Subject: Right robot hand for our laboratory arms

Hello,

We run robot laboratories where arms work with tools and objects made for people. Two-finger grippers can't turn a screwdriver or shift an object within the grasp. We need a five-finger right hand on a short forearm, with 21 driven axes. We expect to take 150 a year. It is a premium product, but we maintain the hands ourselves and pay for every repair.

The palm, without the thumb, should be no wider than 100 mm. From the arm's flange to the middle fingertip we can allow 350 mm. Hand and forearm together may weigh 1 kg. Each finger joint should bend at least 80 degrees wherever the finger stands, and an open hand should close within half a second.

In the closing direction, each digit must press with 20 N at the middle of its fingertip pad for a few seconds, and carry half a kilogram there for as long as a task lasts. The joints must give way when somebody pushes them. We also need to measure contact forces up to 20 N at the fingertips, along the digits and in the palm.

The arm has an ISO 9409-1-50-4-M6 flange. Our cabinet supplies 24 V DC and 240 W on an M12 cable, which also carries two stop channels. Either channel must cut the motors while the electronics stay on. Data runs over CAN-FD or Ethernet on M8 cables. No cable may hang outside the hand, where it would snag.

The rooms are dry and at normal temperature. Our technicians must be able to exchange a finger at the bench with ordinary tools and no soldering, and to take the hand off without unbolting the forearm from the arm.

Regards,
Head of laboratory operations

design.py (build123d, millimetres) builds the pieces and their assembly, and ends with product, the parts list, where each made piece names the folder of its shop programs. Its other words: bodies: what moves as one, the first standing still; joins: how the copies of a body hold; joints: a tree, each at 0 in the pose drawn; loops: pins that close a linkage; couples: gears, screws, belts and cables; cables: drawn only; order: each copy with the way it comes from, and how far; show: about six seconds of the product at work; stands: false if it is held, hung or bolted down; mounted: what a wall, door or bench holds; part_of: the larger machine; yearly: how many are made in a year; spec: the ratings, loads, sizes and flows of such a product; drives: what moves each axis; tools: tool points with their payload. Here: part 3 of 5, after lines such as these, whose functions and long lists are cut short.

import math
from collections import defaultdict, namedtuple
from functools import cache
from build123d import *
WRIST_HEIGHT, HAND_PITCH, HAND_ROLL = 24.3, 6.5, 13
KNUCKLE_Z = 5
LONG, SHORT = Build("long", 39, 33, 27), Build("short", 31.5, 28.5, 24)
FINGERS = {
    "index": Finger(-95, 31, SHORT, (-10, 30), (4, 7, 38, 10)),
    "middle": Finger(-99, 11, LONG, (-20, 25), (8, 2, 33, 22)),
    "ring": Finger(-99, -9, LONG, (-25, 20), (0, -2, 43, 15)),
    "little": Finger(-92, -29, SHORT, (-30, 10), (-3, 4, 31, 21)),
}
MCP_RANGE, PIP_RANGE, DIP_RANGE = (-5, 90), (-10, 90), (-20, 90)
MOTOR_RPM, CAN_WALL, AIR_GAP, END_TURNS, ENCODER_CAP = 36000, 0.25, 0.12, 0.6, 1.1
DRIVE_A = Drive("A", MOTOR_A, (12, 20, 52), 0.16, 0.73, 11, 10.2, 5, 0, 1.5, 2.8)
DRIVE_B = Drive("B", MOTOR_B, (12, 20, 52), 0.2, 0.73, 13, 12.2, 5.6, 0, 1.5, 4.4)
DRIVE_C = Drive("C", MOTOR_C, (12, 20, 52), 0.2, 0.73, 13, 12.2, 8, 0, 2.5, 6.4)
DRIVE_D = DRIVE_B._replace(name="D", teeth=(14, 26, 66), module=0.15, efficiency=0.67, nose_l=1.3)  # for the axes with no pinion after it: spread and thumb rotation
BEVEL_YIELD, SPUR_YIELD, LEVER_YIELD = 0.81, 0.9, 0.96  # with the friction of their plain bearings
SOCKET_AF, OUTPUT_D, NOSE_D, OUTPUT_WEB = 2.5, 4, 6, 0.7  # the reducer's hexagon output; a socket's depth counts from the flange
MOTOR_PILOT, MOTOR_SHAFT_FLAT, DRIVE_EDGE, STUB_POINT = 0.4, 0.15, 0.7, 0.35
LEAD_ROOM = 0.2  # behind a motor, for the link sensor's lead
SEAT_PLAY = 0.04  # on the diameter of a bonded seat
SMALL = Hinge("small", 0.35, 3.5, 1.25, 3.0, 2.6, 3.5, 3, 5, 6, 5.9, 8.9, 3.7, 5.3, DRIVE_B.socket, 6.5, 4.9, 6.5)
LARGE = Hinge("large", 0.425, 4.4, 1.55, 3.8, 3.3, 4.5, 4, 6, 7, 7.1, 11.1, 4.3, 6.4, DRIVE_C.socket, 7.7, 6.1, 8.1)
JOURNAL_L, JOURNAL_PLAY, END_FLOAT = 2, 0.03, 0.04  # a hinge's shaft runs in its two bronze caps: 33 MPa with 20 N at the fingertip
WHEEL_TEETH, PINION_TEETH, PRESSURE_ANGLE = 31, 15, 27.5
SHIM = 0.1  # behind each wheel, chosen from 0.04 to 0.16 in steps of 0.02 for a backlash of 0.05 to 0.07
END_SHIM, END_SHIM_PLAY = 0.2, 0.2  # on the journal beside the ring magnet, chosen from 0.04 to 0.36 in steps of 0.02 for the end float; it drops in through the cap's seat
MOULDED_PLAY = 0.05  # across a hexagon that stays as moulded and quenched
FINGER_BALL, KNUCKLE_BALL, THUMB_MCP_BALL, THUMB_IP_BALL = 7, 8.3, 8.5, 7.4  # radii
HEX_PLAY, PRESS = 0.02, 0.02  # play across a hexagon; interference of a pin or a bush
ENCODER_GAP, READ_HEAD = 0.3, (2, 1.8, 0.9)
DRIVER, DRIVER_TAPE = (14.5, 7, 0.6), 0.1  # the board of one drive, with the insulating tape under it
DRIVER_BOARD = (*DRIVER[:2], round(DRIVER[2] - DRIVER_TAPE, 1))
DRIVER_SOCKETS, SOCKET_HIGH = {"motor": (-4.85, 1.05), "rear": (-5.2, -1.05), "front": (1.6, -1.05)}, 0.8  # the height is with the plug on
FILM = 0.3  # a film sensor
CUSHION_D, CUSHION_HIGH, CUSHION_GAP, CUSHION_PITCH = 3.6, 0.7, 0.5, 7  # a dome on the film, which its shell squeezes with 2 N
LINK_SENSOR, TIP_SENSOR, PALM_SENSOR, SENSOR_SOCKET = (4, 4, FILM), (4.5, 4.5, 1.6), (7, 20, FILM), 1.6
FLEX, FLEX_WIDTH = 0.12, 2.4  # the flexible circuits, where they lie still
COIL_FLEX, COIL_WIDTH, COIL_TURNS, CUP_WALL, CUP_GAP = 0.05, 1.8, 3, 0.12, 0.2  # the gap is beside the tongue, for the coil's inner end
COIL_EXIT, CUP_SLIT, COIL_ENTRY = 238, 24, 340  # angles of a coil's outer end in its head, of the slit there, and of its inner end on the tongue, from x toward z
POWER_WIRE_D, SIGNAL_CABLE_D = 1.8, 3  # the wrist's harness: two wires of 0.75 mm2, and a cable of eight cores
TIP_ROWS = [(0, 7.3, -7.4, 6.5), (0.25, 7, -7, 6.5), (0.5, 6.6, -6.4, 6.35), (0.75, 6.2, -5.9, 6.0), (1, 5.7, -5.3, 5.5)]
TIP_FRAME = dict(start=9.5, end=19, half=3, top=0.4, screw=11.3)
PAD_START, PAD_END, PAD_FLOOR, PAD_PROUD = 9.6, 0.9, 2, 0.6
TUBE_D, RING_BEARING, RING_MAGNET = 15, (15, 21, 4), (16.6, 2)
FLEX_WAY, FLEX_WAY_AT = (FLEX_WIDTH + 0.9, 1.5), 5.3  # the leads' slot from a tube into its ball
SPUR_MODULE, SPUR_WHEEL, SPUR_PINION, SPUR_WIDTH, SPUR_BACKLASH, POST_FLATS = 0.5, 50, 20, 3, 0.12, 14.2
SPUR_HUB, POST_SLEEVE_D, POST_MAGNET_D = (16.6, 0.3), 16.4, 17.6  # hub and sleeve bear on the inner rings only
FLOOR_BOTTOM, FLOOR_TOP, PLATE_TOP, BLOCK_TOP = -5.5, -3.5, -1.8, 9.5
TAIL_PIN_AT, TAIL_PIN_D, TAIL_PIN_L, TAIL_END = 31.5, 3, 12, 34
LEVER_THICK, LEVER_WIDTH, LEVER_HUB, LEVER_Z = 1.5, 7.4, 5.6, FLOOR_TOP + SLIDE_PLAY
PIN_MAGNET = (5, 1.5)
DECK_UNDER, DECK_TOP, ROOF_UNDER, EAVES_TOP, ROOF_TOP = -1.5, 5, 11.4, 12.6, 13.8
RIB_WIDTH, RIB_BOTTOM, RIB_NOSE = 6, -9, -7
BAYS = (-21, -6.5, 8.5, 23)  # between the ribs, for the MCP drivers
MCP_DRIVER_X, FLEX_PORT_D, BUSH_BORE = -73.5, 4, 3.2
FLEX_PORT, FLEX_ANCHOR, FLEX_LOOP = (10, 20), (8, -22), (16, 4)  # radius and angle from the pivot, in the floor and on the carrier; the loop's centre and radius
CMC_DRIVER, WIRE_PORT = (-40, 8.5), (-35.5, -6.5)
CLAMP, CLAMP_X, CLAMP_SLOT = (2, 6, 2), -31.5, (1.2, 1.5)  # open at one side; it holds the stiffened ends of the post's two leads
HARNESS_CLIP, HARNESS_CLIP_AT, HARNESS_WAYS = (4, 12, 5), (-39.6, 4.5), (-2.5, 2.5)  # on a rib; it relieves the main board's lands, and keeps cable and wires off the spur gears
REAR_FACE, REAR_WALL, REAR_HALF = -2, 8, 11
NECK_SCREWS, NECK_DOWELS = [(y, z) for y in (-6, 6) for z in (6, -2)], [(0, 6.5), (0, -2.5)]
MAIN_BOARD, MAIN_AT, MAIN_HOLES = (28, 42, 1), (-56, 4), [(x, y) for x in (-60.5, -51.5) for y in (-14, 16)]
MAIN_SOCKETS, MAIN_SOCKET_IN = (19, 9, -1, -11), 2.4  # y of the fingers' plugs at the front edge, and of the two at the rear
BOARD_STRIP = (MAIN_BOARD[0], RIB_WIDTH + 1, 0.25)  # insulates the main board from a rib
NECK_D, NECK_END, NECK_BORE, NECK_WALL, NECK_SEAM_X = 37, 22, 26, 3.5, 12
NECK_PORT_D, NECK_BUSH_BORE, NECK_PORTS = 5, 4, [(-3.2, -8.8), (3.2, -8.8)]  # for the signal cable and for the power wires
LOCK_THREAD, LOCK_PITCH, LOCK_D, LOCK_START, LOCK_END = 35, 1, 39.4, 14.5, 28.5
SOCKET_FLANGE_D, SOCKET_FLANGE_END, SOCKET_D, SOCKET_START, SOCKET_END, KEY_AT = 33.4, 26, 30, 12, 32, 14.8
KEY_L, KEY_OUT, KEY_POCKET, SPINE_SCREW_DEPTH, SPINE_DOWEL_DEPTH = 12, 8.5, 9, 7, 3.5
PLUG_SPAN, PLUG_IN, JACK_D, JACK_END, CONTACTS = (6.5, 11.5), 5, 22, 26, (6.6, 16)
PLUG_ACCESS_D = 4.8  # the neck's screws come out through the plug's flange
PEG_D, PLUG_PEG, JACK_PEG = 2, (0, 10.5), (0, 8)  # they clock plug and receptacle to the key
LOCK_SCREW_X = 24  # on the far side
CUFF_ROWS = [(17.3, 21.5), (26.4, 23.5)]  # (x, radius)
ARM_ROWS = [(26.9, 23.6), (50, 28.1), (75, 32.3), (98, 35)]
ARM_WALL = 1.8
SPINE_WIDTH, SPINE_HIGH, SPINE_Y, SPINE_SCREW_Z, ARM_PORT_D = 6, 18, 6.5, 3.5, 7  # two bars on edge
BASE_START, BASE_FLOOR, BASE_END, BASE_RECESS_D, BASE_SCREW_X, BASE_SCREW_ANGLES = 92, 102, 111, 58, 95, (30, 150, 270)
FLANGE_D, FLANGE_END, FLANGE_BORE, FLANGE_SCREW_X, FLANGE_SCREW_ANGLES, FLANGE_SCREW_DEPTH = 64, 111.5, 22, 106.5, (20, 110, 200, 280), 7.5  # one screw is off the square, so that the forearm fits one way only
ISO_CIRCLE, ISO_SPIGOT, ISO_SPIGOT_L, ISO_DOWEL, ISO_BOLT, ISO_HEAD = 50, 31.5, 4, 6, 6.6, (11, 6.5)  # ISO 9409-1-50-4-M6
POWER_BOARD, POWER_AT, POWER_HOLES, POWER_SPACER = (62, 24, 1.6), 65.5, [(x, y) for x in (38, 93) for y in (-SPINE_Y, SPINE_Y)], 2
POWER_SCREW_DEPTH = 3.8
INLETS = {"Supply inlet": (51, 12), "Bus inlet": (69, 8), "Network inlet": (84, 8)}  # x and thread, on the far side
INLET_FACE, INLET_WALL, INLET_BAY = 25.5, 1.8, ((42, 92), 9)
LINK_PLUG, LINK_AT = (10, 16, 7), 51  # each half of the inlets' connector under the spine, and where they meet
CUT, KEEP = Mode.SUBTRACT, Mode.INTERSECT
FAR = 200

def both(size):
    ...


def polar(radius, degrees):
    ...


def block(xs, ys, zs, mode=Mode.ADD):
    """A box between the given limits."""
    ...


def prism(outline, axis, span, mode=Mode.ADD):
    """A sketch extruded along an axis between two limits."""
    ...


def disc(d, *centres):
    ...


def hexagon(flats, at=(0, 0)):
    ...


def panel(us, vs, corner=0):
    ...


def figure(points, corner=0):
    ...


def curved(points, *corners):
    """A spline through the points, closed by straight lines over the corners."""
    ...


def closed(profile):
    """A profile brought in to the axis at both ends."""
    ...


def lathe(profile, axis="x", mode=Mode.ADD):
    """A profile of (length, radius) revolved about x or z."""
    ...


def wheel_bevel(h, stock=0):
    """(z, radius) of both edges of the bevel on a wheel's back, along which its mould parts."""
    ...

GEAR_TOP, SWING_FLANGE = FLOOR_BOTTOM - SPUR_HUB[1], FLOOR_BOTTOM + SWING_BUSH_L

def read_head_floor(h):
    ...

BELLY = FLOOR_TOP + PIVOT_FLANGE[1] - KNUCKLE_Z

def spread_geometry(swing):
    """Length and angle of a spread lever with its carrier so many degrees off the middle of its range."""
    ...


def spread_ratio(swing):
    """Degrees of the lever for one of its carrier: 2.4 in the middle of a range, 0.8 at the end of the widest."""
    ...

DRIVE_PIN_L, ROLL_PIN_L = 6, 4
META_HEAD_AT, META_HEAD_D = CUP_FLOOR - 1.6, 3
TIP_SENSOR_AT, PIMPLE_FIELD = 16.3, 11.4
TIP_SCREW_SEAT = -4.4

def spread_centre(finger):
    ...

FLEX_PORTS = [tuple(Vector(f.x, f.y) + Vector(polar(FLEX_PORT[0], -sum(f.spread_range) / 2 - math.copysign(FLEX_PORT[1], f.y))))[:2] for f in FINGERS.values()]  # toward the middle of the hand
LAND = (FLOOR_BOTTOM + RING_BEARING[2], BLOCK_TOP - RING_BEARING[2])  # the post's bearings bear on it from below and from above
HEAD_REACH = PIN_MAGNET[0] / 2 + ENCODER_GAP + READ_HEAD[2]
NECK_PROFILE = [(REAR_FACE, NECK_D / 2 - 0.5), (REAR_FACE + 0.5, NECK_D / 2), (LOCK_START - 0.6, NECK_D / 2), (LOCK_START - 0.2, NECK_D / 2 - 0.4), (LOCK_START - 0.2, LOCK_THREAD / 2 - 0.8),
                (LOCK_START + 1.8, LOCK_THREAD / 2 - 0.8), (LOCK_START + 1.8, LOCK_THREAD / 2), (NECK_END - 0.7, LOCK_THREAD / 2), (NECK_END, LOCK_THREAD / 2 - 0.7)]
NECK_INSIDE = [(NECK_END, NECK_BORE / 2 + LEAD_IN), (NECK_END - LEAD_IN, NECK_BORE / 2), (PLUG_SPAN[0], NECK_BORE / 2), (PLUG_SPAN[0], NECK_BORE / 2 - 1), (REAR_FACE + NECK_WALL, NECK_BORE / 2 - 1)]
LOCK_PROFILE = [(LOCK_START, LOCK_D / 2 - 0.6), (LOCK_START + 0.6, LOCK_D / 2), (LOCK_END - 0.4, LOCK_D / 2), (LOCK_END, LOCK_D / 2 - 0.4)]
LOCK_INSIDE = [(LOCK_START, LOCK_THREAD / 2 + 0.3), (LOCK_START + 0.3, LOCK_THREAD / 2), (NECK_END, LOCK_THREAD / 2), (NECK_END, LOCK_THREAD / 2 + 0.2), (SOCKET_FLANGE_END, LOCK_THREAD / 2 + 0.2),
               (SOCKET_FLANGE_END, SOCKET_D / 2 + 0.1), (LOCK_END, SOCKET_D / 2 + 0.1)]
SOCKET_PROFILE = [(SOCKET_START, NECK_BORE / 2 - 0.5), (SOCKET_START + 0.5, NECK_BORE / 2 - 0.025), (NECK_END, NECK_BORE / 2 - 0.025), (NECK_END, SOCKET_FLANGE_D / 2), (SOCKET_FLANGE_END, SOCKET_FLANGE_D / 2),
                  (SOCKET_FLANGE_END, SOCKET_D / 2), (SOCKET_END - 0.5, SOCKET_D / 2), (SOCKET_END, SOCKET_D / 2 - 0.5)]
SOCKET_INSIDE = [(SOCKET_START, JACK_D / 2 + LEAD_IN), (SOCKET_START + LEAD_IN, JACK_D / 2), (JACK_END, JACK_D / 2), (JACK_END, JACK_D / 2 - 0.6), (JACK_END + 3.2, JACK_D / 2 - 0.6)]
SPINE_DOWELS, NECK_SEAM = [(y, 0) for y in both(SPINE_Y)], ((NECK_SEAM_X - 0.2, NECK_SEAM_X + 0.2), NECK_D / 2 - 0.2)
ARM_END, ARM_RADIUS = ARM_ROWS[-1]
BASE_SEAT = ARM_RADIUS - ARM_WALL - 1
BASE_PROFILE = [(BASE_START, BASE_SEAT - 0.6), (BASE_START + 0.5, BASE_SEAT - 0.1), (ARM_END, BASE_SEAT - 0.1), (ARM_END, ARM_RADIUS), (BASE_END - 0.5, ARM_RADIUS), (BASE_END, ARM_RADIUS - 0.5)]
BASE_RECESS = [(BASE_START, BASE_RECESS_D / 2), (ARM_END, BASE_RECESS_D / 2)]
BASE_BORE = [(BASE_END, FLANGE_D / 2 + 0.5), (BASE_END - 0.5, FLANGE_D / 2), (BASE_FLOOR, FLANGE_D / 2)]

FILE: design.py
FLANGE_PROFILE = [(BASE_FLOOR, FLANGE_D / 2 - 0.55), (BASE_FLOOR + 0.5, FLANGE_D / 2 - 0.05), (FLANGE_END - 0.3, FLANGE_D / 2 - 0.05), (FLANGE_END, FLANGE_D / 2 - 0.35),
                  (FLANGE_END, ISO_SPIGOT / 2 - 0.01), (FLANGE_END + ISO_SPIGOT_L - 0.5, ISO_SPIGOT / 2 - 0.01), (FLANGE_END + ISO_SPIGOT_L, ISO_SPIGOT / 2 - 0.5)]
SPINE_SCREWS = [(y, z) for y in both(SPINE_Y) for z in both(SPINE_SCREW_Z)]
ISO_HOLES = [polar(ISO_CIRCLE / 2, 45 + 90 * k) for k in range(4)]
COUNTERSUNK_HEAD, FLANGE_SCREW_TOP = 2.24, ARM_RADIUS - 0.2
COUNTERSINK_D = 3 * COUNTERSUNK_HEAD + 2 * (ARM_RADIUS - FLANGE_SCREW_TOP)


def make_neck():
    with BuildPart() as neck:
        lathe(closed(NECK_PROFILE))
        lathe(closed(NECK_INSIDE), mode=CUT)
        prism(disc(2.8, *NECK_SCREWS), "x", (REAR_FACE, REAR_FACE + NECK_WALL), CUT)
        prism(disc(2.05, *NECK_DOWELS), "x", (REAR_FACE, REAR_FACE + NECK_WALL), CUT)
        prism(disc(NECK_PORT_D, *NECK_PORTS), "x", (REAR_FACE, REAR_FACE + NECK_WALL), CUT)
        prism(disc(PEG_D + 0.1, PLUG_PEG), "x", (REAR_FACE, REAR_FACE + NECK_WALL), CUT)
        prism(disc(2.1, (0, KEY_AT)), "x", (NECK_END - KEY_POCKET, NECK_END), CUT)
        (start, end), root = NECK_SEAM
        lathe([(start, root), (start, NECK_D), (end, NECK_D), (end, root)], mode=CUT)
    return neck.part


def make_lock_collar():
    with BuildPart() as collar:
        lathe(LOCK_PROFILE + LOCK_INSIDE[::-1])
        prism(disc(2, (0, LOCK_SCREW_X)), "y", (0, FAR), CUT)
    return collar.part


def make_wrist_socket():
    with BuildPart() as socket:
        lathe(closed(SOCKET_PROFILE))
        lathe(closed(SOCKET_INSIDE), mode=CUT)
        prism(disc(3.4, *SPINE_SCREWS), "x", (JACK_END, SOCKET_END), CUT)
        prism(disc(ARM_PORT_D), "x", (JACK_END, SOCKET_END), CUT)
        prism(disc(2, *SPINE_DOWELS), "x", (JACK_END, SOCKET_END), CUT)
        prism(disc(PEG_D + 0.1, JACK_PEG), "x", (JACK_END, SOCKET_END), CUT)
        prism(disc(2 - PRESS, (0, KEY_AT)), "x", (NECK_END, NECK_END + KEY_L - KEY_OUT), CUT)
    return socket.part


def make_spine():
    """Its ends are milled to length, and each is located by a dowel."""
    with BuildPart() as spine:
        block((SOCKET_END, ARM_END), both(SPINE_WIDTH / 2), both(SPINE_HIGH / 2))
        for span in ((SOCKET_END, SOCKET_END + SPINE_SCREW_DEPTH), (ARM_END - SPINE_SCREW_DEPTH, ARM_END)):
            prism(disc(3, *((0, z) for z in both(SPINE_SCREW_Z))), "x", span, CUT)
        for span in ((SOCKET_END, SOCKET_END + SPINE_DOWEL_DEPTH + 1), (ARM_END - SPINE_DOWEL_DEPTH - 1, ARM_END)):
            prism(disc(2 - PRESS), "x", span, CUT)
        prism(disc(2, *((x, 0) for x, y in POWER_HOLES if y > 0)), "z", (SPINE_HIGH / 2 - POWER_SCREW_DEPTH, FAR), CUT)
    return spine.part


def radial(angle, x, radius):
    """A place on the forearm's side whose z points outward."""
    return Location(Plane(origin=(x, *polar(radius, angle)), z_dir=(0, *polar(1, angle))))


def make_forearm_base():
    with BuildPart() as base:
        lathe(closed(BASE_PROFILE))
        lathe(closed(BASE_RECESS), mode=CUT)
        lathe(closed(BASE_BORE), mode=CUT)
        prism(disc(3.4, *SPINE_SCREWS), "x", both(FAR), CUT)
        prism(disc(2, *SPINE_DOWELS), "x", both(FAR), CUT)
        with Locations(*(radial(a, BASE_SCREW_X, BASE_SEAT) for a in BASE_SCREW_ANGLES)):
            Cylinder(1, 8, mode=CUT)
        with Locations(*(radial(a, FLANGE_SCREW_X, ARM_RADIUS) for a in FLANGE_SCREW_ANGLES)):
            CounterSinkHole(1.7, COUNTERSINK_D / 2, 5, 90)
    return base.part


def make_arm_flange():
    """Is bolted to the arm first; its back is the tool side of ISO 9409-1-50-4-M6. The forearm's base slides over it."""
    with BuildPart() as flange:
        lathe(closed(FLANGE_PROFILE))
        prism(disc(FLANGE_BORE), "x", both(FAR), CUT)
        prism(disc(ISO_BOLT, *ISO_HOLES), "x", both(FAR), CUT)
        prism(disc(ISO_HEAD[0], *ISO_HOLES), "x", (BASE_FLOOR, BASE_FLOOR + ISO_HEAD[1]), CUT)
        prism(disc(ISO_DOWEL, (0, ISO_CIRCLE / 2)), "x", both(FAR), CUT)
        with Locations(*(radial(a, FLANGE_SCREW_X, FLANGE_D / 2) for a in FLANGE_SCREW_ANGLES)):
            Hole(1.5, FLANGE_SCREW_DEPTH)
    return flange.part


def make_cuff():
    (front, small), (back, large) = CUFF_ROWS
    seat = LOCK_D / 2 + 0.1
    with BuildPart() as cuff:
        lathe([(front, seat + 0.6), (front, small), (back, large), (back, seat), (front + 2, seat), (front + 2, seat + 0.6)])
        fillet(cuff.edges().filter_by(GeomType.CIRCLE).group_by(Axis.X)[0].sort_by(SortBy.RADIUS)[-1], 0.9)
        fillet(cuff.edges().filter_by(GeomType.CIRCLE).group_by(Axis.X)[0].sort_by(SortBy.RADIUS)[0], 0.3)
        prism(disc(2.4, (0, LOCK_SCREW_X)), "y", (0, FAR), CUT)
    return cuff.part


def arm_body(wall=0):
    with BuildPart() as arm:
        revolve(curved([(x, r - wall) for x, r in ARM_ROWS], (ARM_END, 0), (ARM_ROWS[0][0], 0)), Axis.X)
    return arm.part


COVER_SCREW_R = BASE_SEAT + 1.2


def make_forearm_cover():
    (start, end), half = INLET_BAY
    with BuildPart() as room:
        add(arm_body(ARM_WALL))
        prism(disc(2 * BASE_SEAT), "x", both(FAR), KEEP)
        block((start - INLET_WALL, end - 0.1), (INLET_FACE - INLET_WALL, FAR), both(half + INLET_WALL), CUT)
    with BuildPart() as cover:
        add(arm_body())
        add(room.part, mode=CUT)
        prism(panel(both(half), (start, end - 1.2), 3), "y", (INLET_FACE, FAR), CUT)
        for x, thread in INLETS.values():
            prism(disc(thread + 0.3, (0, x)), "y", (0, FAR), CUT)
        with Locations(*(radial(a, BASE_SCREW_X, COVER_SCREW_R) for a in BASE_SCREW_ANGLES)):
            Cylinder(1.15, 8, mode=CUT)
            Cylinder(2.2, 4, align=(Align.CENTER, Align.CENTER, Align.MIN), mode=CUT)
    return cover.part

# ================================================================ boards
def bare_board(size, holes=(), at=(0, 0), corner=1):
    with BuildPart() as board:
        prism(panel(both(size[0] / 2), both(size[1] / 2), corner), "z", (0, size[2]))
        if holes:
            prism(disc(2.2, *holes), "z", (0, size[2]), CUT)
    return board.part


MAIN_BOARD_HOLES = [(x - MAIN_AT[0], MAIN_AT[1] - y) for x, y in MAIN_HOLES]  # it lies face down
POWER_BOARD_HOLES = [(x - POWER_AT, y) for x, y in POWER_HOLES]


def make_driver_board():
    return bare_board(DRIVER_BOARD, corner=0.3)


def make_main_board():
    return bare_board(MAIN_BOARD, MAIN_BOARD_HOLES)


def make_power_board():
    return bare_board(POWER_BOARD, POWER_BOARD_HOLES)


# ================================================================ bought pieces
def reduction(d):
    sun, planet, ring_ = d.teeth
    return round((1 + ring_ / sun) / (1 - ring_ * (planet - 1) / ((ring_ - 1) * planet)), 1)


def planes(d):
    """From a reducer's flange: where the plane of its fixed ring begins, where that of its output ring begins, and where this ends."""
    start, end = MOTOR_PILOT + 0.05 - d.box_l, 0.55 - d.socket - OUTPUT_WEB
    return start, (start + end) / 2, end


def stator(d):
    """A motor's can with its winding, bearings and encoder; its face is at x = 0, its shaft points along +x."""
    m, pilot = d.motor, d.motor.d / 2 - DRIVE_EDGE - SEAT_PLAY / 2
    r, shaft, iron, front, back = m.d / 2, m.d / 20 + 0.02, m.stator_d / 2, -MOTOR_PILOT - END_TURNS, -MOTOR_PILOT - END_TURNS - m.stack
    with BuildPart() as can:
        lathe([(MOTOR_PILOT, shaft), (MOTOR_PILOT, pilot), (0, pilot), (0, r), (DRIVE_EDGE - m.length, r), (-m.length, r - DRIVE_EDGE), (-m.length, 0),
               (ENCODER_CAP - m.length, 0), (ENCODER_CAP - m.length, r - CAN_WALL), (-MOTOR_PILOT, r - CAN_WALL), (-MOTOR_PILOT, iron - 0.3),
               (front, iron - 0.3), (front, iron), (back, iron), (back, iron - 0.3), (back - END_TURNS, iron - 0.3), (back - END_TURNS, shaft)])
    return can.part


def rotor(d):
    """The bell with its magnets, on a shaft that ends with the sun."""
    m, tip = d.motor, planes(d)[1] + d.box_l - 0.05
    shaft, inside, outside, web = m.d / 20, m.stator_d / 2 + AIR_GAP, m.d / 2 - CAN_WALL - AIR_GAP, -MOTOR_PILOT - 2 * END_TURNS - m.stack - AIR_GAP
    mouth, back = 0.1 - MOTOR_PILOT - END_TURNS, ENCODER_CAP + AIR_GAP - m.length
    with BuildPart() as bell:
        lathe(closed([(tip, shaft), (web, shaft), (web, inside), (mouth, inside), (mouth, outside), (back, outside)]))
        block((MOTOR_PILOT + 0.05, FAR), both(FAR), (shaft - MOTOR_SHAFT_FLAT, FAR), CUT)
    return bell.part


def reducer_ring(d):
    """A reducer's housing with its fixed ring, drawn at the pitch circle; its flange is at x = 0, its output points along +x."""
    r, pitch, hub, cup = d.box_d / 2, d.module * d.teeth[2] / 2, OUTPUT_D / 2 + 0.02, d.box_flats / 2 - CAN_WALL
    edge, pilot, (start, middle, end) = d.box_flats / 2 - DRIVE_EDGE, d.motor.d / 2 - DRIVE_EDGE, planes(d)
    wall = end + OUTPUT_WEB + 0.05
    with BuildPart() as ring:
        lathe([(0, hub), (0, edge), (edge - r, r), (-d.box_l, r), (-d.box_l, pilot), (start, pilot), (start, pitch), (middle - 0.05, pitch), (middle - 0.05, cup), (wall, cup), (wall, hub)])
        if d.nose_l:
            lathe([(0, hub), (d.nose_l, hub), (d.nose_l, NOSE_D / 2 - 0.01), (0, NOSE_D / 2 - 0.01)])
        block(both(FAR), both(d.box_flats / 2), both(d.box_flats / 2), KEEP)
    return ring.part


def reducer_output(d):
    """The output ring on its hub, with the planets in it."""
    (sun, planet, ring_), (start, middle, end), cup = d.teeth, planes(d), d.box_flats / 2 - CAN_WALL - 0.05
    pitch = d.module * (ring_ - 1) / 2
    with BuildPart() as output:
        lathe([(d.nose_l, 0), (d.nose_l, OUTPUT_D / 2), (end + OUTPUT_WEB, OUTPUT_D / 2), (end + OUTPUT_WEB, cup), (middle, cup), (middle, pitch), (end, pitch), (end, 0)])
        prism(disc(d.module * (planet - 1.5), *(polar(d.module * (sun + planet) / 2, 90 * k) for k in range(4))), "x", (start, end))
        prism(hexagon(SOCKET_AF + HEX_PLAY), "x", (-d.socket, d.nose_l), CUT)
    return output.part


def reducer_sun(d):
    """It is bonded on the motor's flatted shaft."""
    shaft, (start, middle, _) = d.motor.d / 20 + HEX_PLAY / 2, planes(d)
    with BuildSketch() as hole:
        Circle(shaft)
        add(panel(both(FAR), (shaft - MOTOR_SHAFT_FLAT, FAR)), mode=CUT)
    with BuildPart() as sun:
        prism(disc(d.module * d.teeth[0]), "x", (start + d.box_l, middle + d.box_l - 0.05))
        prism(hole.sketch, "x", both(FAR), CUT)
    return sun.part


def ring(bore, outside, width):
    with BuildPart() as part:
        prism(disc(outside), "z", (0, width))
        prism(disc(bore), "z", (0, width), CUT)
    return part.part


def bearing_ring(size, inner):
    bore, outside, width = size
    wall = (outside - bore) * 0.32
    return ring(bore, bore + wall, width) if inner else ring(bore + wall + 0.1, outside, width)


def post_magnet():
    """A ring magnet on the steel sleeve that parts the inner rings of the post's bearings."""
    length = LAND[1] - LAND[0]
    with BuildPart() as sleeve:
        prism(disc(POST_SLEEVE_D), "z", (0, length))
        prism(disc(POST_MAGNET_D), "z", ((length - RING_MAGNET[1]) / 2, (length + RING_MAGNET[1]) / 2))
        prism(disc(TUBE_D + SEAT_PLAY), "z", both(FAR), CUT)
    return sleeve.part


def coil_cup(outside, bore, depth=COIL_WIDTH + 0.2, foot=0):
    """It stands on its floor at z = 0; the coil's outer end leaves by a slit beside +y, where a foot may stand on the read head."""
    with BuildPart() as cup:
        prism(disc(outside), "z", (0, depth))
        if foot:
            block(both(READ_HEAD[0] / 2), (0, foot), (0, depth))
        prism(disc(outside - 2 * CUP_WALL), "z", (CUP_WALL, depth), CUT)
        prism(disc(bore), "z", (0, depth), CUT)
        prism(figure([(0, 0), *(polar(outside, 360 - COIL_EXIT + side) for side in both(CUP_SLIT / 2))]), "z", (CUP_WALL, depth), CUT)
    return cup.part


def hinge_cup(h):
    return coil_cup(h.cup, h.magnet + 0.3, h.slot - h.tongue - CUP_GAP - 0.05, -read_head_floor(h) - READ_HEAD[2])


def cushion(*places):
    """Domes of polyurethane on an adhesive foil."""
    foil, rise = 0.1, CUSHION_HIGH - 0.1
    radius = (CUSHION_D ** 2 / 4 + rise ** 2) / (2 * rise)
    with BuildPart() as domes:
        with Locations(*((0, y, CUSHION_HIGH - radius) for y in places)):
            Sphere(radius)
        block(both(FAR), both(FAR), (-FAR, foil), CUT)
        block(both(LINK_SENSOR[0] / 2), both(max(places) + LINK_SENSOR[1] / 2), (0, foil))
    return domes.part


def tip_sensor():
    """Its socket lies in a step at its rear end."""
    length, _, high = TIP_SENSOR
    with BuildPart() as sensor:
        add(chip(TIP_SENSOR))
        block((-FAR, SENSOR_SOCKET - length / 2), both(FAR), (high - 0.4, FAR), CUT)
    return sensor.part


def magnet_ring(outside, flats, width):
    with BuildPart() as magnet:
        prism(disc(outside), "z", (0, width))
        prism(hexagon(flats + HEX_PLAY), "z", (0, width), CUT)
    return magnet.part


def chip(size):
    with BuildPart() as body:
        block(both(size[0] / 2), both(size[1] / 2), (0, size[2]))
    return body.part


def barrel_head():
    """A read head in a round housing; its face is at z = 0."""
    with BuildPart() as body:
        prism(disc(META_HEAD_D - SEAT_PLAY), "z", (0, 2.6))
    return body.part


def dowel(d, length):
    with BuildPart() as pin:
        lathe(closed([(0, 0.4 * d), (0.1 * d, d / 2), (length - 0.1 * d, d / 2), (length, 0.4 * d)]), "z")
    return pin.part


SCREW_HEADS = {("ISO7045", 1.6): (3.2, 1.3), ("ISO7045", 2): (4, 1.6), ("ISO4762", 2): (3.8, 2), ("ISO4762", 2.5): (4.5, 2.5), ("ISO4762", 3): (5.5, 3), ("TAPPING", 2.2): (4.2, 1.8)}


def screw(standard, d, length):
    across, high = SCREW_HEADS[standard, d]
    point = (0.8 * d, 0.1 * d) if standard == "TAPPING" else (0.12 * d, 0.38 * d)
    crown = 0.08 * high if standard == "ISO4762" else 0.45 * high
    with BuildPart() as part:
        lathe(closed([(high, across / 2 - crown), (high - crown, across / 2), (0, across / 2), (0, d / 2), (point[0] - length, d / 2), (-length, point[1])]), "z")
        if standard == "ISO4762":
            prism(hexagon(0.8 * d), "z", (0.45 * high, high), CUT)
        else:
            block(both(0.5 * d), both(0.12 * d), (0.45 * high, high), CUT)
            block(both(0.12 * d), both(0.5 * d), (0.45 * high, high), CUT)
    return part.part


def countersunk_screw(d, length):
    rim = COUNTERSUNK_HEAD * d / 2
    with BuildPart() as part:
        lathe(closed([(0, rim), (d / 2 - rim, d / 2), (0.1 * d - length, d / 2), (-length, 0.4 * d)]), "z")
        prism(hexagon(2 * d / 3), "z", (-0.4 * d, 0), CUT)
    return part.part


def set_screw(d, length):
    with BuildPart() as part:
        lathe(closed([(0, d / 2), (0.12 * d - length, d / 2), (-length, 0.38 * d)]), "z")
        prism(hexagon(0.45 * d), "z", (-0.58 * d, 0), CUT)
    return part.part


def cable_clamp():
    with BuildPart() as clamp:
        add(chip(CLAMP))
        block(both(FAR), (-FLEX_WIDTH / 2 - 0.3, FAR), CLAMP_SLOT, CUT)
    return clamp.part


def harness_clip():
    signal, power = HARNESS_WAYS
    level = HARNESS_CLIP[2] / 2
    with BuildPart() as clip:
        add(chip(HARNESS_CLIP))
        for d, y in ((SIGNAL_CABLE_D, -signal), *((POWER_WIRE_D, side - power) for side in both(POWER_WIRE_D / 2 + 0.1))):
            prism(disc(d, (y, level)), "x", both(FAR), CUT)
            block(both(FAR), (y - 0.4 * d, y + 0.4 * d), (level, FAR), CUT)
    return clip.part


def board_strip():
    with BuildPart() as strip:
        add(chip(BOARD_STRIP))
        prism(disc(2.2, *((x, 0) for x, y in MAIN_BOARD_HOLES if y > 0)), "z", both(FAR), CUT)
    return strip.part


def contacts(play=0):
    """Section of the wrist plug's nose, keyed by one square corner."""
    width, high = (size / 2 + play for size in CONTACTS)
    with BuildSketch() as sketch:
        add(panel(both(width), both(high), 2))
        add(panel((0, width), (0, high)))
    return sketch.sketch


def wrist_plug():
    with BuildPart() as plug:
        prism(disc(NECK_BORE - SEAT_PLAY), "x", PLUG_SPAN)
        prism(contacts(), "x", (PLUG_SPAN[1], SOCKET_START + PLUG_IN))
        chamfer(plug.faces().sort_by(Axis.X)[-1].edges(), 0.6)
        prism(disc(PLUG_ACCESS_D, *NECK_SCREWS), "x", PLUG_SPAN, CUT)
        prism(disc(PEG_D, PLUG_PEG), "x", (REAR_FACE + 1, PLUG_SPAN[0]))
    return plug.part


def wrist_jack():
    with BuildPart() as jack:
        prism(disc(JACK_D - SEAT_PLAY), "x", (SOCKET_START, JACK_END))
        prism(disc(PEG_D, JACK_PEG), "x", (JACK_END, SOCKET_END - 0.5))
        prism(contacts(0.15), "x", (SOCKET_START, SOCKET_START + PLUG_IN), CUT)
    return jack.part


def link_half(plug):
    """One half of the inlets' connector; they meet at x = 0, and the plug comes from -x."""
    length, width, high = LINK_PLUG
    with BuildPart() as half:
        block((0, -length if plug else length), both(width / 2), (-high, 0))
        block((0, length / 2), both(width / 2 - 1), (1 - high, -1), Mode.ADD if plug else CUT)
        prism(figure([(1.1 - high, 2.5), (0.5 - high, 2.5), (1.1 - high, length / 2)]), "y", both(2), Mode.ADD if plug else CUT)  # the latch
    return half.part


INLET_DEPTH = 8.5
NUTS = {8: (13, 4), 12: (18, 6)}


def inlet(thread, poles):
    """A round panel socket; the panel's face is at z = 0."""
    with BuildPart() as socket:
        prism(hexagon(thread + 2.5), "z", (0, 2))
        prism(disc(thread), "z", (-INLET_DEPTH, 6))
        prism(disc(thread - 2), "z", (1, 6), CUT)
        prism(disc(thread / 8, *(polar(thread / 5, 360 * k / poles) for k in range(poles))), "z", (1, 5))
    return socket.part


def nut(thread):
    with BuildPart() as part:
        prism(hexagon(NUTS[thread][0]), "z", (0, NUTS[thread][1]))
        prism(disc(thread), "z", both(FAR), CUT)
    return part.part


def encoder_ring(h):
    return magnet_ring(h.magnet, h.hexagon, h.slot - h.tongue - END_SHIM - 0.25)


def mesh_shim(h):
    return magnet_ring(h.seat + 1, h.hexagon + MOULDED_PLAY, SHIM)


def end_shim(h):
    return ring(h.journal, h.seat - END_SHIM_PLAY, END_SHIM)


SCREWS = {"Shell screw": ("ISO7045", 1.6, 5), "Mound screw": ("ISO7045", 2, 4), "Deck screw": ("ISO4762", 2, 12), "Board screw": ("ISO7045", 2, 4), "Cover screw": ("ISO7045", 2, 5),
          "Panel screw": ("TAPPING", 2.2, 9.5), "Neck screw": ("ISO4762", 2.5, 8), "Spine screw": ("ISO4762", 3, 8), "Power screw": ("ISO4762", 2, 6)}


# ================================================================ layout
HAND = Pos(0, 0, WRIST_HEIGHT) * Rot(0, -HAND_PITCH, 0) * Rot(HAND_ROLL, 0, 0)
BEVEL_RATIO, SPUR_RATIO = WHEEL_TEETH / PINION_TEETH, SPUR_WHEEL / SPUR_PINION
X, Y, Z = Vector(1, 0, 0), Vector(0, 1, 0), Vector(0, 0, 1)
FACE_DOWN, ALONG_X, ALONG_Y = Rot(180, 0, 0), Rot(0, 90, 0), Rot(-90, 0, 0)  # turn a piece's z to -z, +x, +y
ABOUT_TURN = Rot(0, 0, 180)
places, bodies = defaultdict(list), defaultdict(list, palm=[])
joins, joints, couples, loops, drives, cables, tools, order = ([] for _ in range(8))


def put(piece, body, place):
    """Records one copy of a piece on a body, and gives its name."""
    places[piece].append(place)
    bodies[body].append(name := f"{piece}-{len(places[piece])}")
    return name


def point(frame, at=(0, 0, 0)):
    return [round(v, 4) for v in (frame * Pos(*at)).position]


def way(frame, along):
    return [round(v, 6) for v in (frame * Pos(*along)).position - frame.position]


def step(names, frame=None, along=Z, travel=30):
    names = [names] if isinstance(names, str) else list(names)
    return {"put": names, "from": way(frame, along), "travel": travel} if frame else {"put": names}


def route(names, frame, *moves):
    return {"put": list(names), "path": [way(frame, move) for move in moves]}


def group(name, steps):
    order.append({"group": name, "steps": steps})
    return "@" + name


def bond(piece, *others):
    joins.extend([piece, other, "glue"] for other in others)


def joint(name, on, moves, frame, axis, limits=None, pose=0, **words):
    joints.append({"name": name, "type": "hinge", "on": on, "moves": moves, "at": point(frame), "axis": way(frame, axis), **({"range": [v - pose for v in limits]} if limits else {}), **words})


def cable(*runs, d=FLEX, finish="#b5742a plastic"):
    """A cable through runs of (body, frame, point, point, ...): straight between the points and bent round each, unless a point brings its heading."""
    spots = [(body, Vector(point(frame, p[:3])), way(frame, p[3:]) if p[3:] else None) for body, frame, *points in runs for p in points]
    through = []
    for k, (body, at, heading) in enumerate(spots):
        marks = [(at, heading)] if heading else []
        for side in () if heading else (-1, 1):
            if 0 <= k + side < len(spots):
                reach = spots[k + side][1] - at
                bend = min(3 * d, 0.4 * reach.length) if 0 < k < len(spots) - 1 else 0
                marks.append((at + reach.normalized() * bend, reach.normalized() * side))
        through += [[body, [round(v, 3) for v in p], [round(v, 4) for v in along]] for p, along in marks]
    cables.append({"d": d, "finish": finish, "through": through})


def backward(*runs):
    return [(body, frame, *points[::-1]) for body, frame, *points in runs[::-1]]


def coil(first_body, second_body, frame, radii, angles, y=0):
    """The two runs of a lead that is wound about y, each between the given limits."""
    count, points = round(abs(angles[1] - angles[0]) / 45), []
    for k in range(count + 1):
        radius, angle = (start + (end - start) * k / count for start, end in (radii, angles))
        (x, z), (dx, dz) = polar(radius, angle), polar(1, angle + math.copysign(90, angles[1] - angles[0]))
        points.append((x, y, z, dx, 0, dz))
    return (first_body, frame, *points[:count // 2]), (second_body, frame, *points[count // 2:])


Unit = namedtuple("Unit", "ring output stator built")


def gearmotor(axis, d, body, flange, output_body, output_joint, turn, ratio=1, after=1, speed=520):
    """Motor and planetary reducer of one axis, joined on the bench; ratio and after are the ratio and the yield of what follows them."""
    spinning, face = f"{axis} rotor", flange * Pos(-d.box_l, 0, 0)
    ring_, output = put(f"Reducer {d.name} ring", body, flange), put(f"Reducer {d.name} output", output_body, flange * Rot(turn, 0, 0))
    sun = put(f"Reducer {d.name} sun", spinning, face)
    motor = [put(f"Motor {d.motor.name} stator", body, face), put(f"Motor {d.motor.name} rotor", spinning, face)]
    bond(motor[0], ring_)
    bond(sun, motor[1])
    joint(spinning, body, spinning, face, X)
    couples.append({"follows": spinning, "drive": output_joint, "ratio": reduction(d), "between": [sun, output], "unit": True})
    gain = reduction(d) * d.efficiency * ratio * after
    drives.append({"joint": axis, "by": motor, "rated": round(d.motor.rated * gain, 2), "peak": round(d.motor.peak * gain, 2), "speed": min(speed, round(6 * MOTOR_RPM / reduction(d) / ratio))})
    return Unit(ring_, output, motor[0], group(f"{axis} gearmotor", [step(motor), step(sun, face, X), step([ring_, output], face, X)]))


def bearing(name, fixed, turning, place):
    return [put(f"{name} outer ring", fixed, place), put(f"{name} inner ring", turning, place)]


def bevel_hinge(axis, h, d, covers, frame, head_at, angle, body, tongue_piece, tongue_body, sense=1, tube=False):
    """Fills the ball head of a frame. Gives the steps that load its drive, those that put guard, wheel and cup on the tongue, and those that close it."""
    turned, flange = head_at * Rot(0, -angle, 0), head_at * Pos(-h.wall_back, 0, 0)
    spin, roll = f"{axis} pinion", angle * BEVEL_RATIO
    unit = gearmotor(axis, d, body, flange, spin, spin, roll, BEVEL_RATIO, BEVEL_YIELD)
    pinion = put(f"Bevel pinion {h.name}", spin, head_at * Rot(roll, 0, 0) * Rot(0, -90, 0) * Rot(0, 0, -90))
    bush = put(f"Pinion bush {h.name}", body, flange * ALONG_X)
    on_shaft = lambda side: turned * Rot(-90 * side, 0, 0) * Rot(0, 0, 90)
    wheel, shaft = put(f"Bevel wheel {h.name}", tongue_body, on_shaft(-1)), put(f"Hinge shaft {h.name}", tongue_body, on_shaft(1) * Pos(0, 0, -END_SHIM / 2))
    shim = put(f"Mesh shim {h.name}", tongue_body, on_shaft(-1) * Pos(0, 0, wheel_bevel(h)[1][0]))
    washer = put(f"End shim {h.name}", tongue_body, on_shaft(1) * Pos(0, 0, h.slot - END_FLOAT / 2 - END_SHIM))
    magnet = put(f"Encoder ring {h.name}", tongue_body, on_shaft(1) * Pos(0, 0, h.tongue + 0.05))
    cup = put(f"Flex cup {h.name}", body, head_at * ALONG_Y * Pos(0, 0, h.tongue + CUP_GAP))
    reader = put("Read head", body, head_at * Pos(0, coil_middle(h), read_head_floor(h)))
    cover = put(f"{covers[0]} guard", body, head_at)
    joint(spin, body, spin, flange, X)
    couples.append({"follows": spin, "drive": axis, "ratio": sense * BEVEL_RATIO, "between": [pinion, wheel]})
    bond(frame, unit.ring, cover)
    bond(pinion, unit.output)
    bond(shaft, tongue_piece, wheel, magnet)
    bond(shim, wheel)
    bond(reader, cup, frame if covers[0] == "Knuckle" else cover)
    joins.append([bush, frame, "press"])
    bond(bush, frame)
    load = [step(bush, head_at, X), step(unit.built, head_at, -X if tube else Z), step(pinion, head_at, X)]
    guarded = group(f"{axis} guard", [step(cover), route([wheel], head_at, Y * (h.slot + h.tongue) / 2, (X + Z * 0.6) * 20), step(shim, head_at, -Y)])
    gears = [step(guarded, turned, -X), step([cup, magnet], head_at, Y), step(reader, head_at, Y)]
    close = [step(shaft, head_at, Y)]
    for side in (-1, 1):  # the end shim is chosen with the shaft against the first cap
        seat = head_at * Rot(-90 * side, 0, 0)
        cap = put(f"{covers[1]}{' drift' if way(seat, Z)[1] > 0 else ''} cap", body, seat)
        joins.append([cap, frame, "press"])  # with its retaining compound it holds 500 N, against the wheel's thrust of 170 N at most
        bond(cap, frame)
        close += [step(washer, seat)] * (side > 0) + [step(cap, seat)]
    return unit, load, gears, close


def driver(body, place, on):
    """The steps that lay a drive's board on its tape."""
    tape, board = put("Driver tape", body, place), put("Driver board", body, place * Pos(0, 0, DRIVER_TAPE))
    bond(tape, on, board)
    return [step(tape, place), step(board, place)]


def film_sensor(kind, body, place, on):
    """The steps that lay a film sensor and its cushion, before the shell goes over them."""
    sensor, domes = put(f"{kind} sensor", body, place), put(f"{kind} cushion", body, place * Pos(0, 0, FILM))
    bond(sensor, on, domes)
    return [step(sensor, place), step(domes, place)]


PLUG_LEVEL = SOCKET_HIGH - FLEX / 2  # of a lead, over the board that it is plugged into
DRIVER_FRONT = 0.1 - SMALL.wall_front
DRIVER_REAR = DRIVER_FRONT - DRIVER[0]


def to_plug(body, board_at, socket, end=0):
    """A lead's last run: to a driver's socket, over the board's rear (-1) or front (1) edge."""
    (x, y), level = DRIVER_SOCKETS[socket], DRIVER[2] + PLUG_LEVEL
    return (body, board_at, *([(end * (DRIVER[0] / 2 + 0.3), y, level)] if end else []), (x, y, level))


def from_plug(*where):
    return backward(to_plug(*where))[0]


def ladder_driver(head_at, d):
    return head_at * Pos(DRIVER_FRONT - DRIVER[0] / 2, 0, -d.box_flats / 2) * FACE_DOWN


def motor_end(h, d):
    return -h.wall_back - d.box_l - d.motor.length


def coil_middle(h):
    return h.tongue + CUP_GAP + CUP_WALL + COIL_WIDTH / 2


def by_hinge(radius, angle, y):
    x, z = polar(radius, angle)
    return (x, y, z)


def behind_cup(h):
    """Where the leads of a hinge's coil and read head meet, before the slit in the guard's rear."""
    return by_hinge(h.cup / 2 + 1.6, COIL_EXIT - 6, 1)


def from_reader(h, body, head_at):
    return (body, head_at, (-READ_HEAD[0] / 2, coil_middle(h), read_head_floor(h) + READ_HEAD[2] / 2), behind_cup(h))


def round_hinge(h, body, head_at, tongue_body, angle):
    """A lead's way into a hinge's cup, round its coil, and out along the side of the tongue."""
    y, beside, inner, entry = coil_middle(h), h.tongue + CUP_GAP / 2, h.magnet / 2 + 0.07, COIL_ENTRY + angle
    return ((body, head_at, by_hinge(h.cup / 2 + 0.5, COIL_EXIT - CUP_SLIT, y)),
            *coil(body, tongue_body, head_at, (h.cup / 2 - CUP_WALL - 0.1, inner), (COIL_EXIT + CUP_SLIT / 2, entry + 360 * COIL_TURNS), y),
            (tongue_body, head_at, by_hinge(inner, entry + 4, y - 0.4), by_hinge(inner, entry + 4, beside), by_hinge(h.wall_front + 1, entry, beside)))


def hinge_leads(h, body, head_at, tongue_body, angle, before, after):
    """The flexible circuit of a hinge: its read head's branch, and the bus that goes on through the coil."""
    cable(*before, *backward(from_reader(h, body, head_at)), d=COIL_FLEX)
    cable(*before, (body, head_at, behind_cup(h)), *round_hinge(h, body, head_at, tongue_body, angle), *after, d=COIL_FLEX)


def into_link(h, radius, body, root, board_at):
    """From the side of a link's tongue to the driver on its back."""
    return [(body, root, (radius, h.tongue + CUP_GAP / 2, -h.flat - 0.5)), to_plug(body, board_at, "rear", -1)]


def along_tube(h, d):
    """A flexible circuit's way beside a drive in its tube, and through the slot into the ball."""
    level = -d.box_flats / 2 - 0.15
    return [(motor_end(h, d) - 0.1, 0, level), (-h.wall_back - 0.6, 0, level), (0.1 - h.wall_back, 0, -FLEX_WAY_AT - 0.4), (0.5 - h.wall_front, 0, -FLEX_WAY_AT)]


def standing_driver(x, y, d, top, unit):
    """The board on the back of a standing motor, with the motor's lead. Gives its place and its steps."""
    board_at = HAND * Pos(x + SPREAD_DRIVER_OFFSET, y, top) * ABOUT_TURN
    cable(("palm", HAND, (x + d.motor.d / 2, y, top - 2)), ("palm", board_at, (-DRIVER[0] / 2 - 0.3, DRIVER_SOCKETS["motor"][1], -0.6)), to_plug("palm", board_at, "motor", -1))
    return board_at, driver("palm", board_at, unit.stator)


def main_socket(y, end):
    """Where a lead leaves its plug at the main board's front (-1) or rear (1) edge."""
    return [(MAIN_AT[0] + end * (MAIN_BOARD[0] / 2 + more), y, MAIN_FACE - PLUG_LEVEL) for more in (-MAIN_SOCKET_IN, 0.3)]


def round_rear(body, head_at, d, socket):
    """From behind the motor in an open frame, round the end of its driver, to a socket."""
    flat, y, turn = d.box_flats / 2, -DRIVER_SOCKETS[socket][1], min(motor_end(SMALL, d), DRIVER_REAR) - 0.25
    return (body, head_at, (motor_end(SMALL, d) - LEAD_ROOM / 2, y, 1.1 - flat), (turn, y, 0.4 - flat), (turn, y, -flat - DRIVER[2] - PLUG_LEVEL)), to_plug(body, ladder_driver(head_at, d), socket)


def ladder_electrics(body, head_at, d, unit, sensor=True):
    """The steps that put a driver and a link sensor on an open frame, with their leads."""
    flat, rear, at = d.box_flats / 2, motor_end(SMALL, d), -SMALL.wall_back - d.box_l / 2 - 0.3
    steps = driver(body, ladder_driver(head_at, d), unit.ring)
    cable((body, head_at, (rear, 0, 1.6 - flat)), *round_rear(body, head_at, d, "motor"))
    if sensor:
        steps += film_sensor("Link", body, head_at * Pos(at, 0, flat), unit.ring)
        cable((body, head_at, (at - LINK_SENSOR[0] / 2, 0, flat + FILM / 2), (rear + 0.4, 0, flat + 0.1), (rear - LEAD_ROOM / 2, 0.6, flat - 0.8)), *round_rear(body, head_at, d, "rear"))
    return steps


def fasten(kind, body, place, travel=20):
    return step(put(kind, body, place), place, Z, travel)


def fingertip(body, at, build):
    """Frame, shell, force sensor and pad of a finger's last link."""
    t = TIP_FRAME
    frame, shell = put("Tip frame", body, at), put(f"Tip shell {build.name}", body, at)
    sensor, cushion = put("Tip sensor", body, at * Pos(TIP_SENSOR_AT, 0, t["top"])), put(f"Finger pad {build.name}", body, at)
    bond(sensor, frame)
    bond(cushion, shell)
    tools.append({"on": cushion, "at": point(at, ((PAD_START + build.tip) / 2, 0, TIP_ROWS[3][3] + PAD_PROUD)), "payload_kg": 2})
    return frame, group(body, [step(frame), step(shell, at, X), fasten("Shell screw", body, at * Pos(t["screw"], 0, TIP_SCREW_SEAT) * FACE_DOWN), step(sensor, at), step(cushion, at)])


def finger_link(axis, body, kind, d, head_at, angle, child, child_body, child_group):
    """A proximal or middle link with the drive of the hinge at its front."""
    name, build, length = kind
    frame, tube = put(f"{name} frame {build}", body, head_at), put(f"{name} sleeve {build}", body, head_at * Pos(-length, 0, 0))
    unit, load, gears, close = bevel_hinge(axis, SMALL, d, ("Finger", "Finger"), frame, head_at, angle, body, child, child_body)
    joins.append([tube, frame, "snap"])
    # the sleeve goes on last, when the three plugs are on the board; the cup of the next hinge inward hangs out of it on its lead
    return frame, group(body, [step(frame), *load, *ladder_electrics(body, head_at, d, unit), step(group(axis, [step(child_group), *gears]), head_at, X), *close, step(tube, head_at, -X, 50)])


MAIN_BACK = RIB_BOTTOM - BOARD_STRIP[2]
MAIN_FACE = MAIN_BACK - MAIN_BOARD[2]
SPREAD_FLANGE = DECK_UNDER + DRIVE_D.nose_l
SPREAD_TOP = SPREAD_FLANGE + DRIVE_D.box_l + DRIVE_D.motor.length
SWING_TOP = SWING_FLANGE + DRIVE_C.box_l + DRIVE_C.motor.length
SPREAD_DRIVER_OFFSET = 3
UPRIGHT = Rot(90, 0, 0)  # turns a coil's axis to z
palm_frame, deck = put("Palm frame", "palm", HAND), put("Deck", "palm", HAND)
bushes = [put("Plate bush" if at is WIRE_PORT else "Cable bush", "palm", HAND * Pos(*at, FLOOR_BOTTOM)) for at in (*FLEX_PORTS, WIRE_PORT)]
bond(palm_frame, *bushes)
floor_steps, finger_steps, deck_steps, board_steps, standing_boards = [step(palm_frame), step(bushes, HAND)], [], [step(deck)], [], []

def finger(name, f, bay, port, socket):
    b, (spread, mcp, pip, dip) = f.build, f.pose
    carrier_body, proximal, middle, tip, lever_body = (f"{name} {part}" for part in ("carrier", "proximal", "middle", "tip", "lever"))
    knuckle = HAND * Pos(f.x, f.y, KNUCKLE_Z) * Rot(0, 0, 180 - spread)
    first = knuckle * Rot(0, -mcp, 0)
    pip_at = first * Pos(b.proximal, 0, 0)
    second = pip_at * Rot(0, -pip, 0)
    dip_at = second * Pos(b.middle, 0, 0)
    third = dip_at * Rot(0, -dip, 0)
    # Neighbours part by about 11 deg before their carriers meet: a finger reaches the ends of its spread only if they follow
    joint(f"{name} spread", "palm", carrier_body, knuckle, -Z, f.spread_range, spread)
    joint(f"{name} MCP", carrier_body, proximal, knuckle, -Y, MCP_RANGE, mcp)
    joint(f"{name} PIP", proximal, middle, pip_at, -Y, PIP_RANGE, pip)
    joint(f"{name} DIP", middle, tip, dip_at, -Y, DIP_RANGE, dip)

    # the three links, from the tip inward
    frame, built = fingertip(tip, third, b)
    frame, built = finger_link(f"{name} DIP", middle, ("Middle", b.name, b.middle), DRIVE_A, dip_at, dip, frame, tip, built)
    frame, built = finger_link(f"{name} PIP", proximal, ("Proximal", b.name, b.proximal), DRIVE_B, pip_at, pip, frame, middle, built)

    # the carrier with the MCP drive
    carrier, stud = put("Knuckle carrier", carrier_body, knuckle), put("Pivot stud", carrier_body, knuckle * Pos(0, 0, BELLY))
    pin = put("Tail pin", carrier_body, knuckle * Pos(-TAIL_PIN_AT, 0, LEVER_Z + 0.2 - KNUCKLE_Z))
    bush = put("Pivot bush", "palm", HAND * Pos(f.x, f.y, KNUCKLE_Z + BELLY))
    joins.extend([[bush, palm_frame, "press"], [pin, carrier, "press"]])
    unit, load, gears, close = bevel_hinge(f"{name} MCP", LARGE, DRIVE_C, ("Knuckle", "Knuckle"), carrier, knuckle, mcp, carrier_body, frame, proximal)
    built = group(name, [step(carrier), step(pin, knuckle), *load, step(group(f"{name} MCP", [step(built), *gears]), knuckle, X), *close])

    # the spread drive, standing on the deck, with its forked lever
    (cx, cy), centred = spread_centre(f), sum(f.spread_range) / 2
    heading = 180 - centred + spread_geometry(spread - centred)[1]
    lever_at = HAND * Pos(cx, cy, LEVER_Z) * Rot(0, 0, heading)
    flange = HAND * Pos(cx, cy, SPREAD_FLANGE) * ALONG_X
    joint(lever_body, "palm", lever_body, flange, X)
    weakest = spread_ratio((f.spread_range[1] - f.spread_range[0]) / 2)  # the drive is rated at the ends of its range
    unit = gearmotor(f"{name} spread", DRIVE_D, "palm", flange, lever_body, lever_body, 90 - heading, weakest, LEVER_YIELD, 300)
    lever = put("Spread lever long" if b is LONG else "Spread lever", lever_body, lever_at)
    hex_pin = put("Drive pin", lever_body, lever_at * Pos(0, 0, SPREAD_FLANGE + DRIVE_D.socket - 0.1 - DRIVE_PIN_L - LEVER_Z))
    magnet = put("Pin magnet", lever_body, lever_at * Pos(0, 0, -PIN_MAGNET[1] - 0.1))
    reader = put("Read head", "palm", HAND * Pos(cx + HEAD_REACH, cy, (FLOOR_TOP + FLOOR_BOTTOM) / 2) * Rot(0, -90, 0) * Rot(0, 0, 90))
    loops.append({"between": [lever_body, carrier_body], "type": "slot", "at": point(knuckle, (-TAIL_PIN_AT, 0, LEVER_Z + LEVER_THICK / 2 - KNUCKLE_Z)), "axis": way(HAND, Z), "along": way(lever_at, X)})
    bond(hex_pin, lever, magnet, unit.output)
    bond(reader, palm_frame)
    bond(unit.ring, deck)
    spread_board, steps = standing_driver(cx, cy, DRIVE_D, SPREAD_TOP, unit)
    standing_boards.append(spread_board)
    floor_steps.extend([step(bush, HAND), step(reader, HAND)])
    deck_steps.extend([step(unit.built, HAND), *steps, step(group(lever_body, [step(hex_pin), step(lever, HAND), step(magnet, HAND, -Z)]), HAND, -Z)])
    # the finger is laid on the floor, and slides back under the deck's roof with its pin into the lever's fork
    finger_steps.extend([route([built], knuckle, Vector(polar(9, heading - 180 + spread)), X * 15, Z * 60), step(stud, knuckle, -Z)])
    mcp_board = HAND * Pos(MCP_DRIVER_X, bay, FLOOR_BOTTOM) * FACE_DOWN
    board_steps.extend(driver("palm", mcp_board, palm_frame))

    # the spread encoder's lead runs between plate and deck, and up behind the deck
    under, rise = (PLATE_TOP + DECK_UNDER) / 2, max(cx + SPREAD_DRIVER_OFFSET + DRIVER[0] / 2 + 0.5, -37.7 if abs(cy) > 15 else -41.2)
    cable(("palm", HAND, (cx + HEAD_REACH - 0.45, cy, FLOOR_TOP - 0.1), (cx + HEAD_REACH, cy, under), (rise, cy, under), (rise, cy + 1, SPREAD_TOP)), to_plug("palm", spread_board, "rear", -1))
    edge = MAIN_AT[0] - MAIN_BOARD[0] / 2 - 1
    cable(("palm", HAND, *main_socket(socket, -1), (edge, socket + (bay - socket) * 0.1, MAIN_FACE - 0.2), (edge, bay + (socket - bay) * 0.2, RIB_BOTTOM - 0.4), (edge, bay + 1, RIB_BOTTOM + 1.2)), to_plug("palm", mcp_board, "front"))

    # the finger's two leads come up through the floor, and lie in a loop under the carrier
    side, level = -math.copysign(1, f.y), FLOOR_TOP + 0.25 + COIL_WIDTH / 2
    loop_at = HAND * Pos(f.x, f.y, level) * Rot(0, 0, -(spread + centred) / 2) * Pos(FLEX_LOOP[0], 0, 0) * UPRIGHT
    looped = lambda socket: [from_plug("palm", mcp_board, socket, -1), ("palm", HAND, (*port, FLOOR_BOTTOM - 0.8), (*port, level)), *coil("palm", carrier_body, loop_at, [FLEX_LOOP[1]] * 2, (-90 * side, 90 * side)),
                             (carrier_body, knuckle, (*polar(FLEX_ANCHOR[0], 180 + side * FLEX_ANCHOR[1]), level - KNUCKLE_Z))]
    rear = motor_end(LARGE, DRIVE_C)
    cable(*looped("motor"), (carrier_body, knuckle, (-9, 5 * side, -4.7), (rear + 1.4, 5 * side, -4.5), (rear + 0.4, 4.2 * side, -3.8)), d=COIL_FLEX)
    pip_board, dip_board = ladder_driver(pip_at, DRIVE_B), ladder_driver(dip_at, DRIVE_A)
    hinge_leads(LARGE, carrier_body, knuckle, proximal, mcp, [*looped("rear"), (carrier_body, knuckle, (-6.2, 1, -4.9))], into_link(SMALL, KNUCKLE_BALL, proximal, first, pip_board))
    hinge_leads(SMALL, proximal, pip_at, middle, pip, [from_plug(proximal, pip_board, "front", 1)], into_link(SMALL, FINGER_BALL, middle, second, dip_board))
    step_at, low, high = TIP_SENSOR_AT - TIP_SENSOR[0] / 2, TIP_FRAME["top"] + 0.35, TIP_FRAME["top"] + TIP_SENSOR[2] - 0.35
    hinge_leads(SMALL, middle, dip_at, tip, dip, [from_plug(middle, dip_board, "front", 1)],
                [(tip, third, (7.5, 1.6, -1.5), (8.2, 2, 0.3), (9.2, 2, low), (step_at - 1.4, 1.6, low), (step_at - 0.4, 1, high), (step_at + SENSOR_SOCKET / 2, 0.5, high))])


for (finger_name, sizes), *wiring in zip(FINGERS.items(), BAYS[::-1], FLEX_PORTS, MAIN_SOCKETS):
    finger(finger_name, sizes, *wiring)
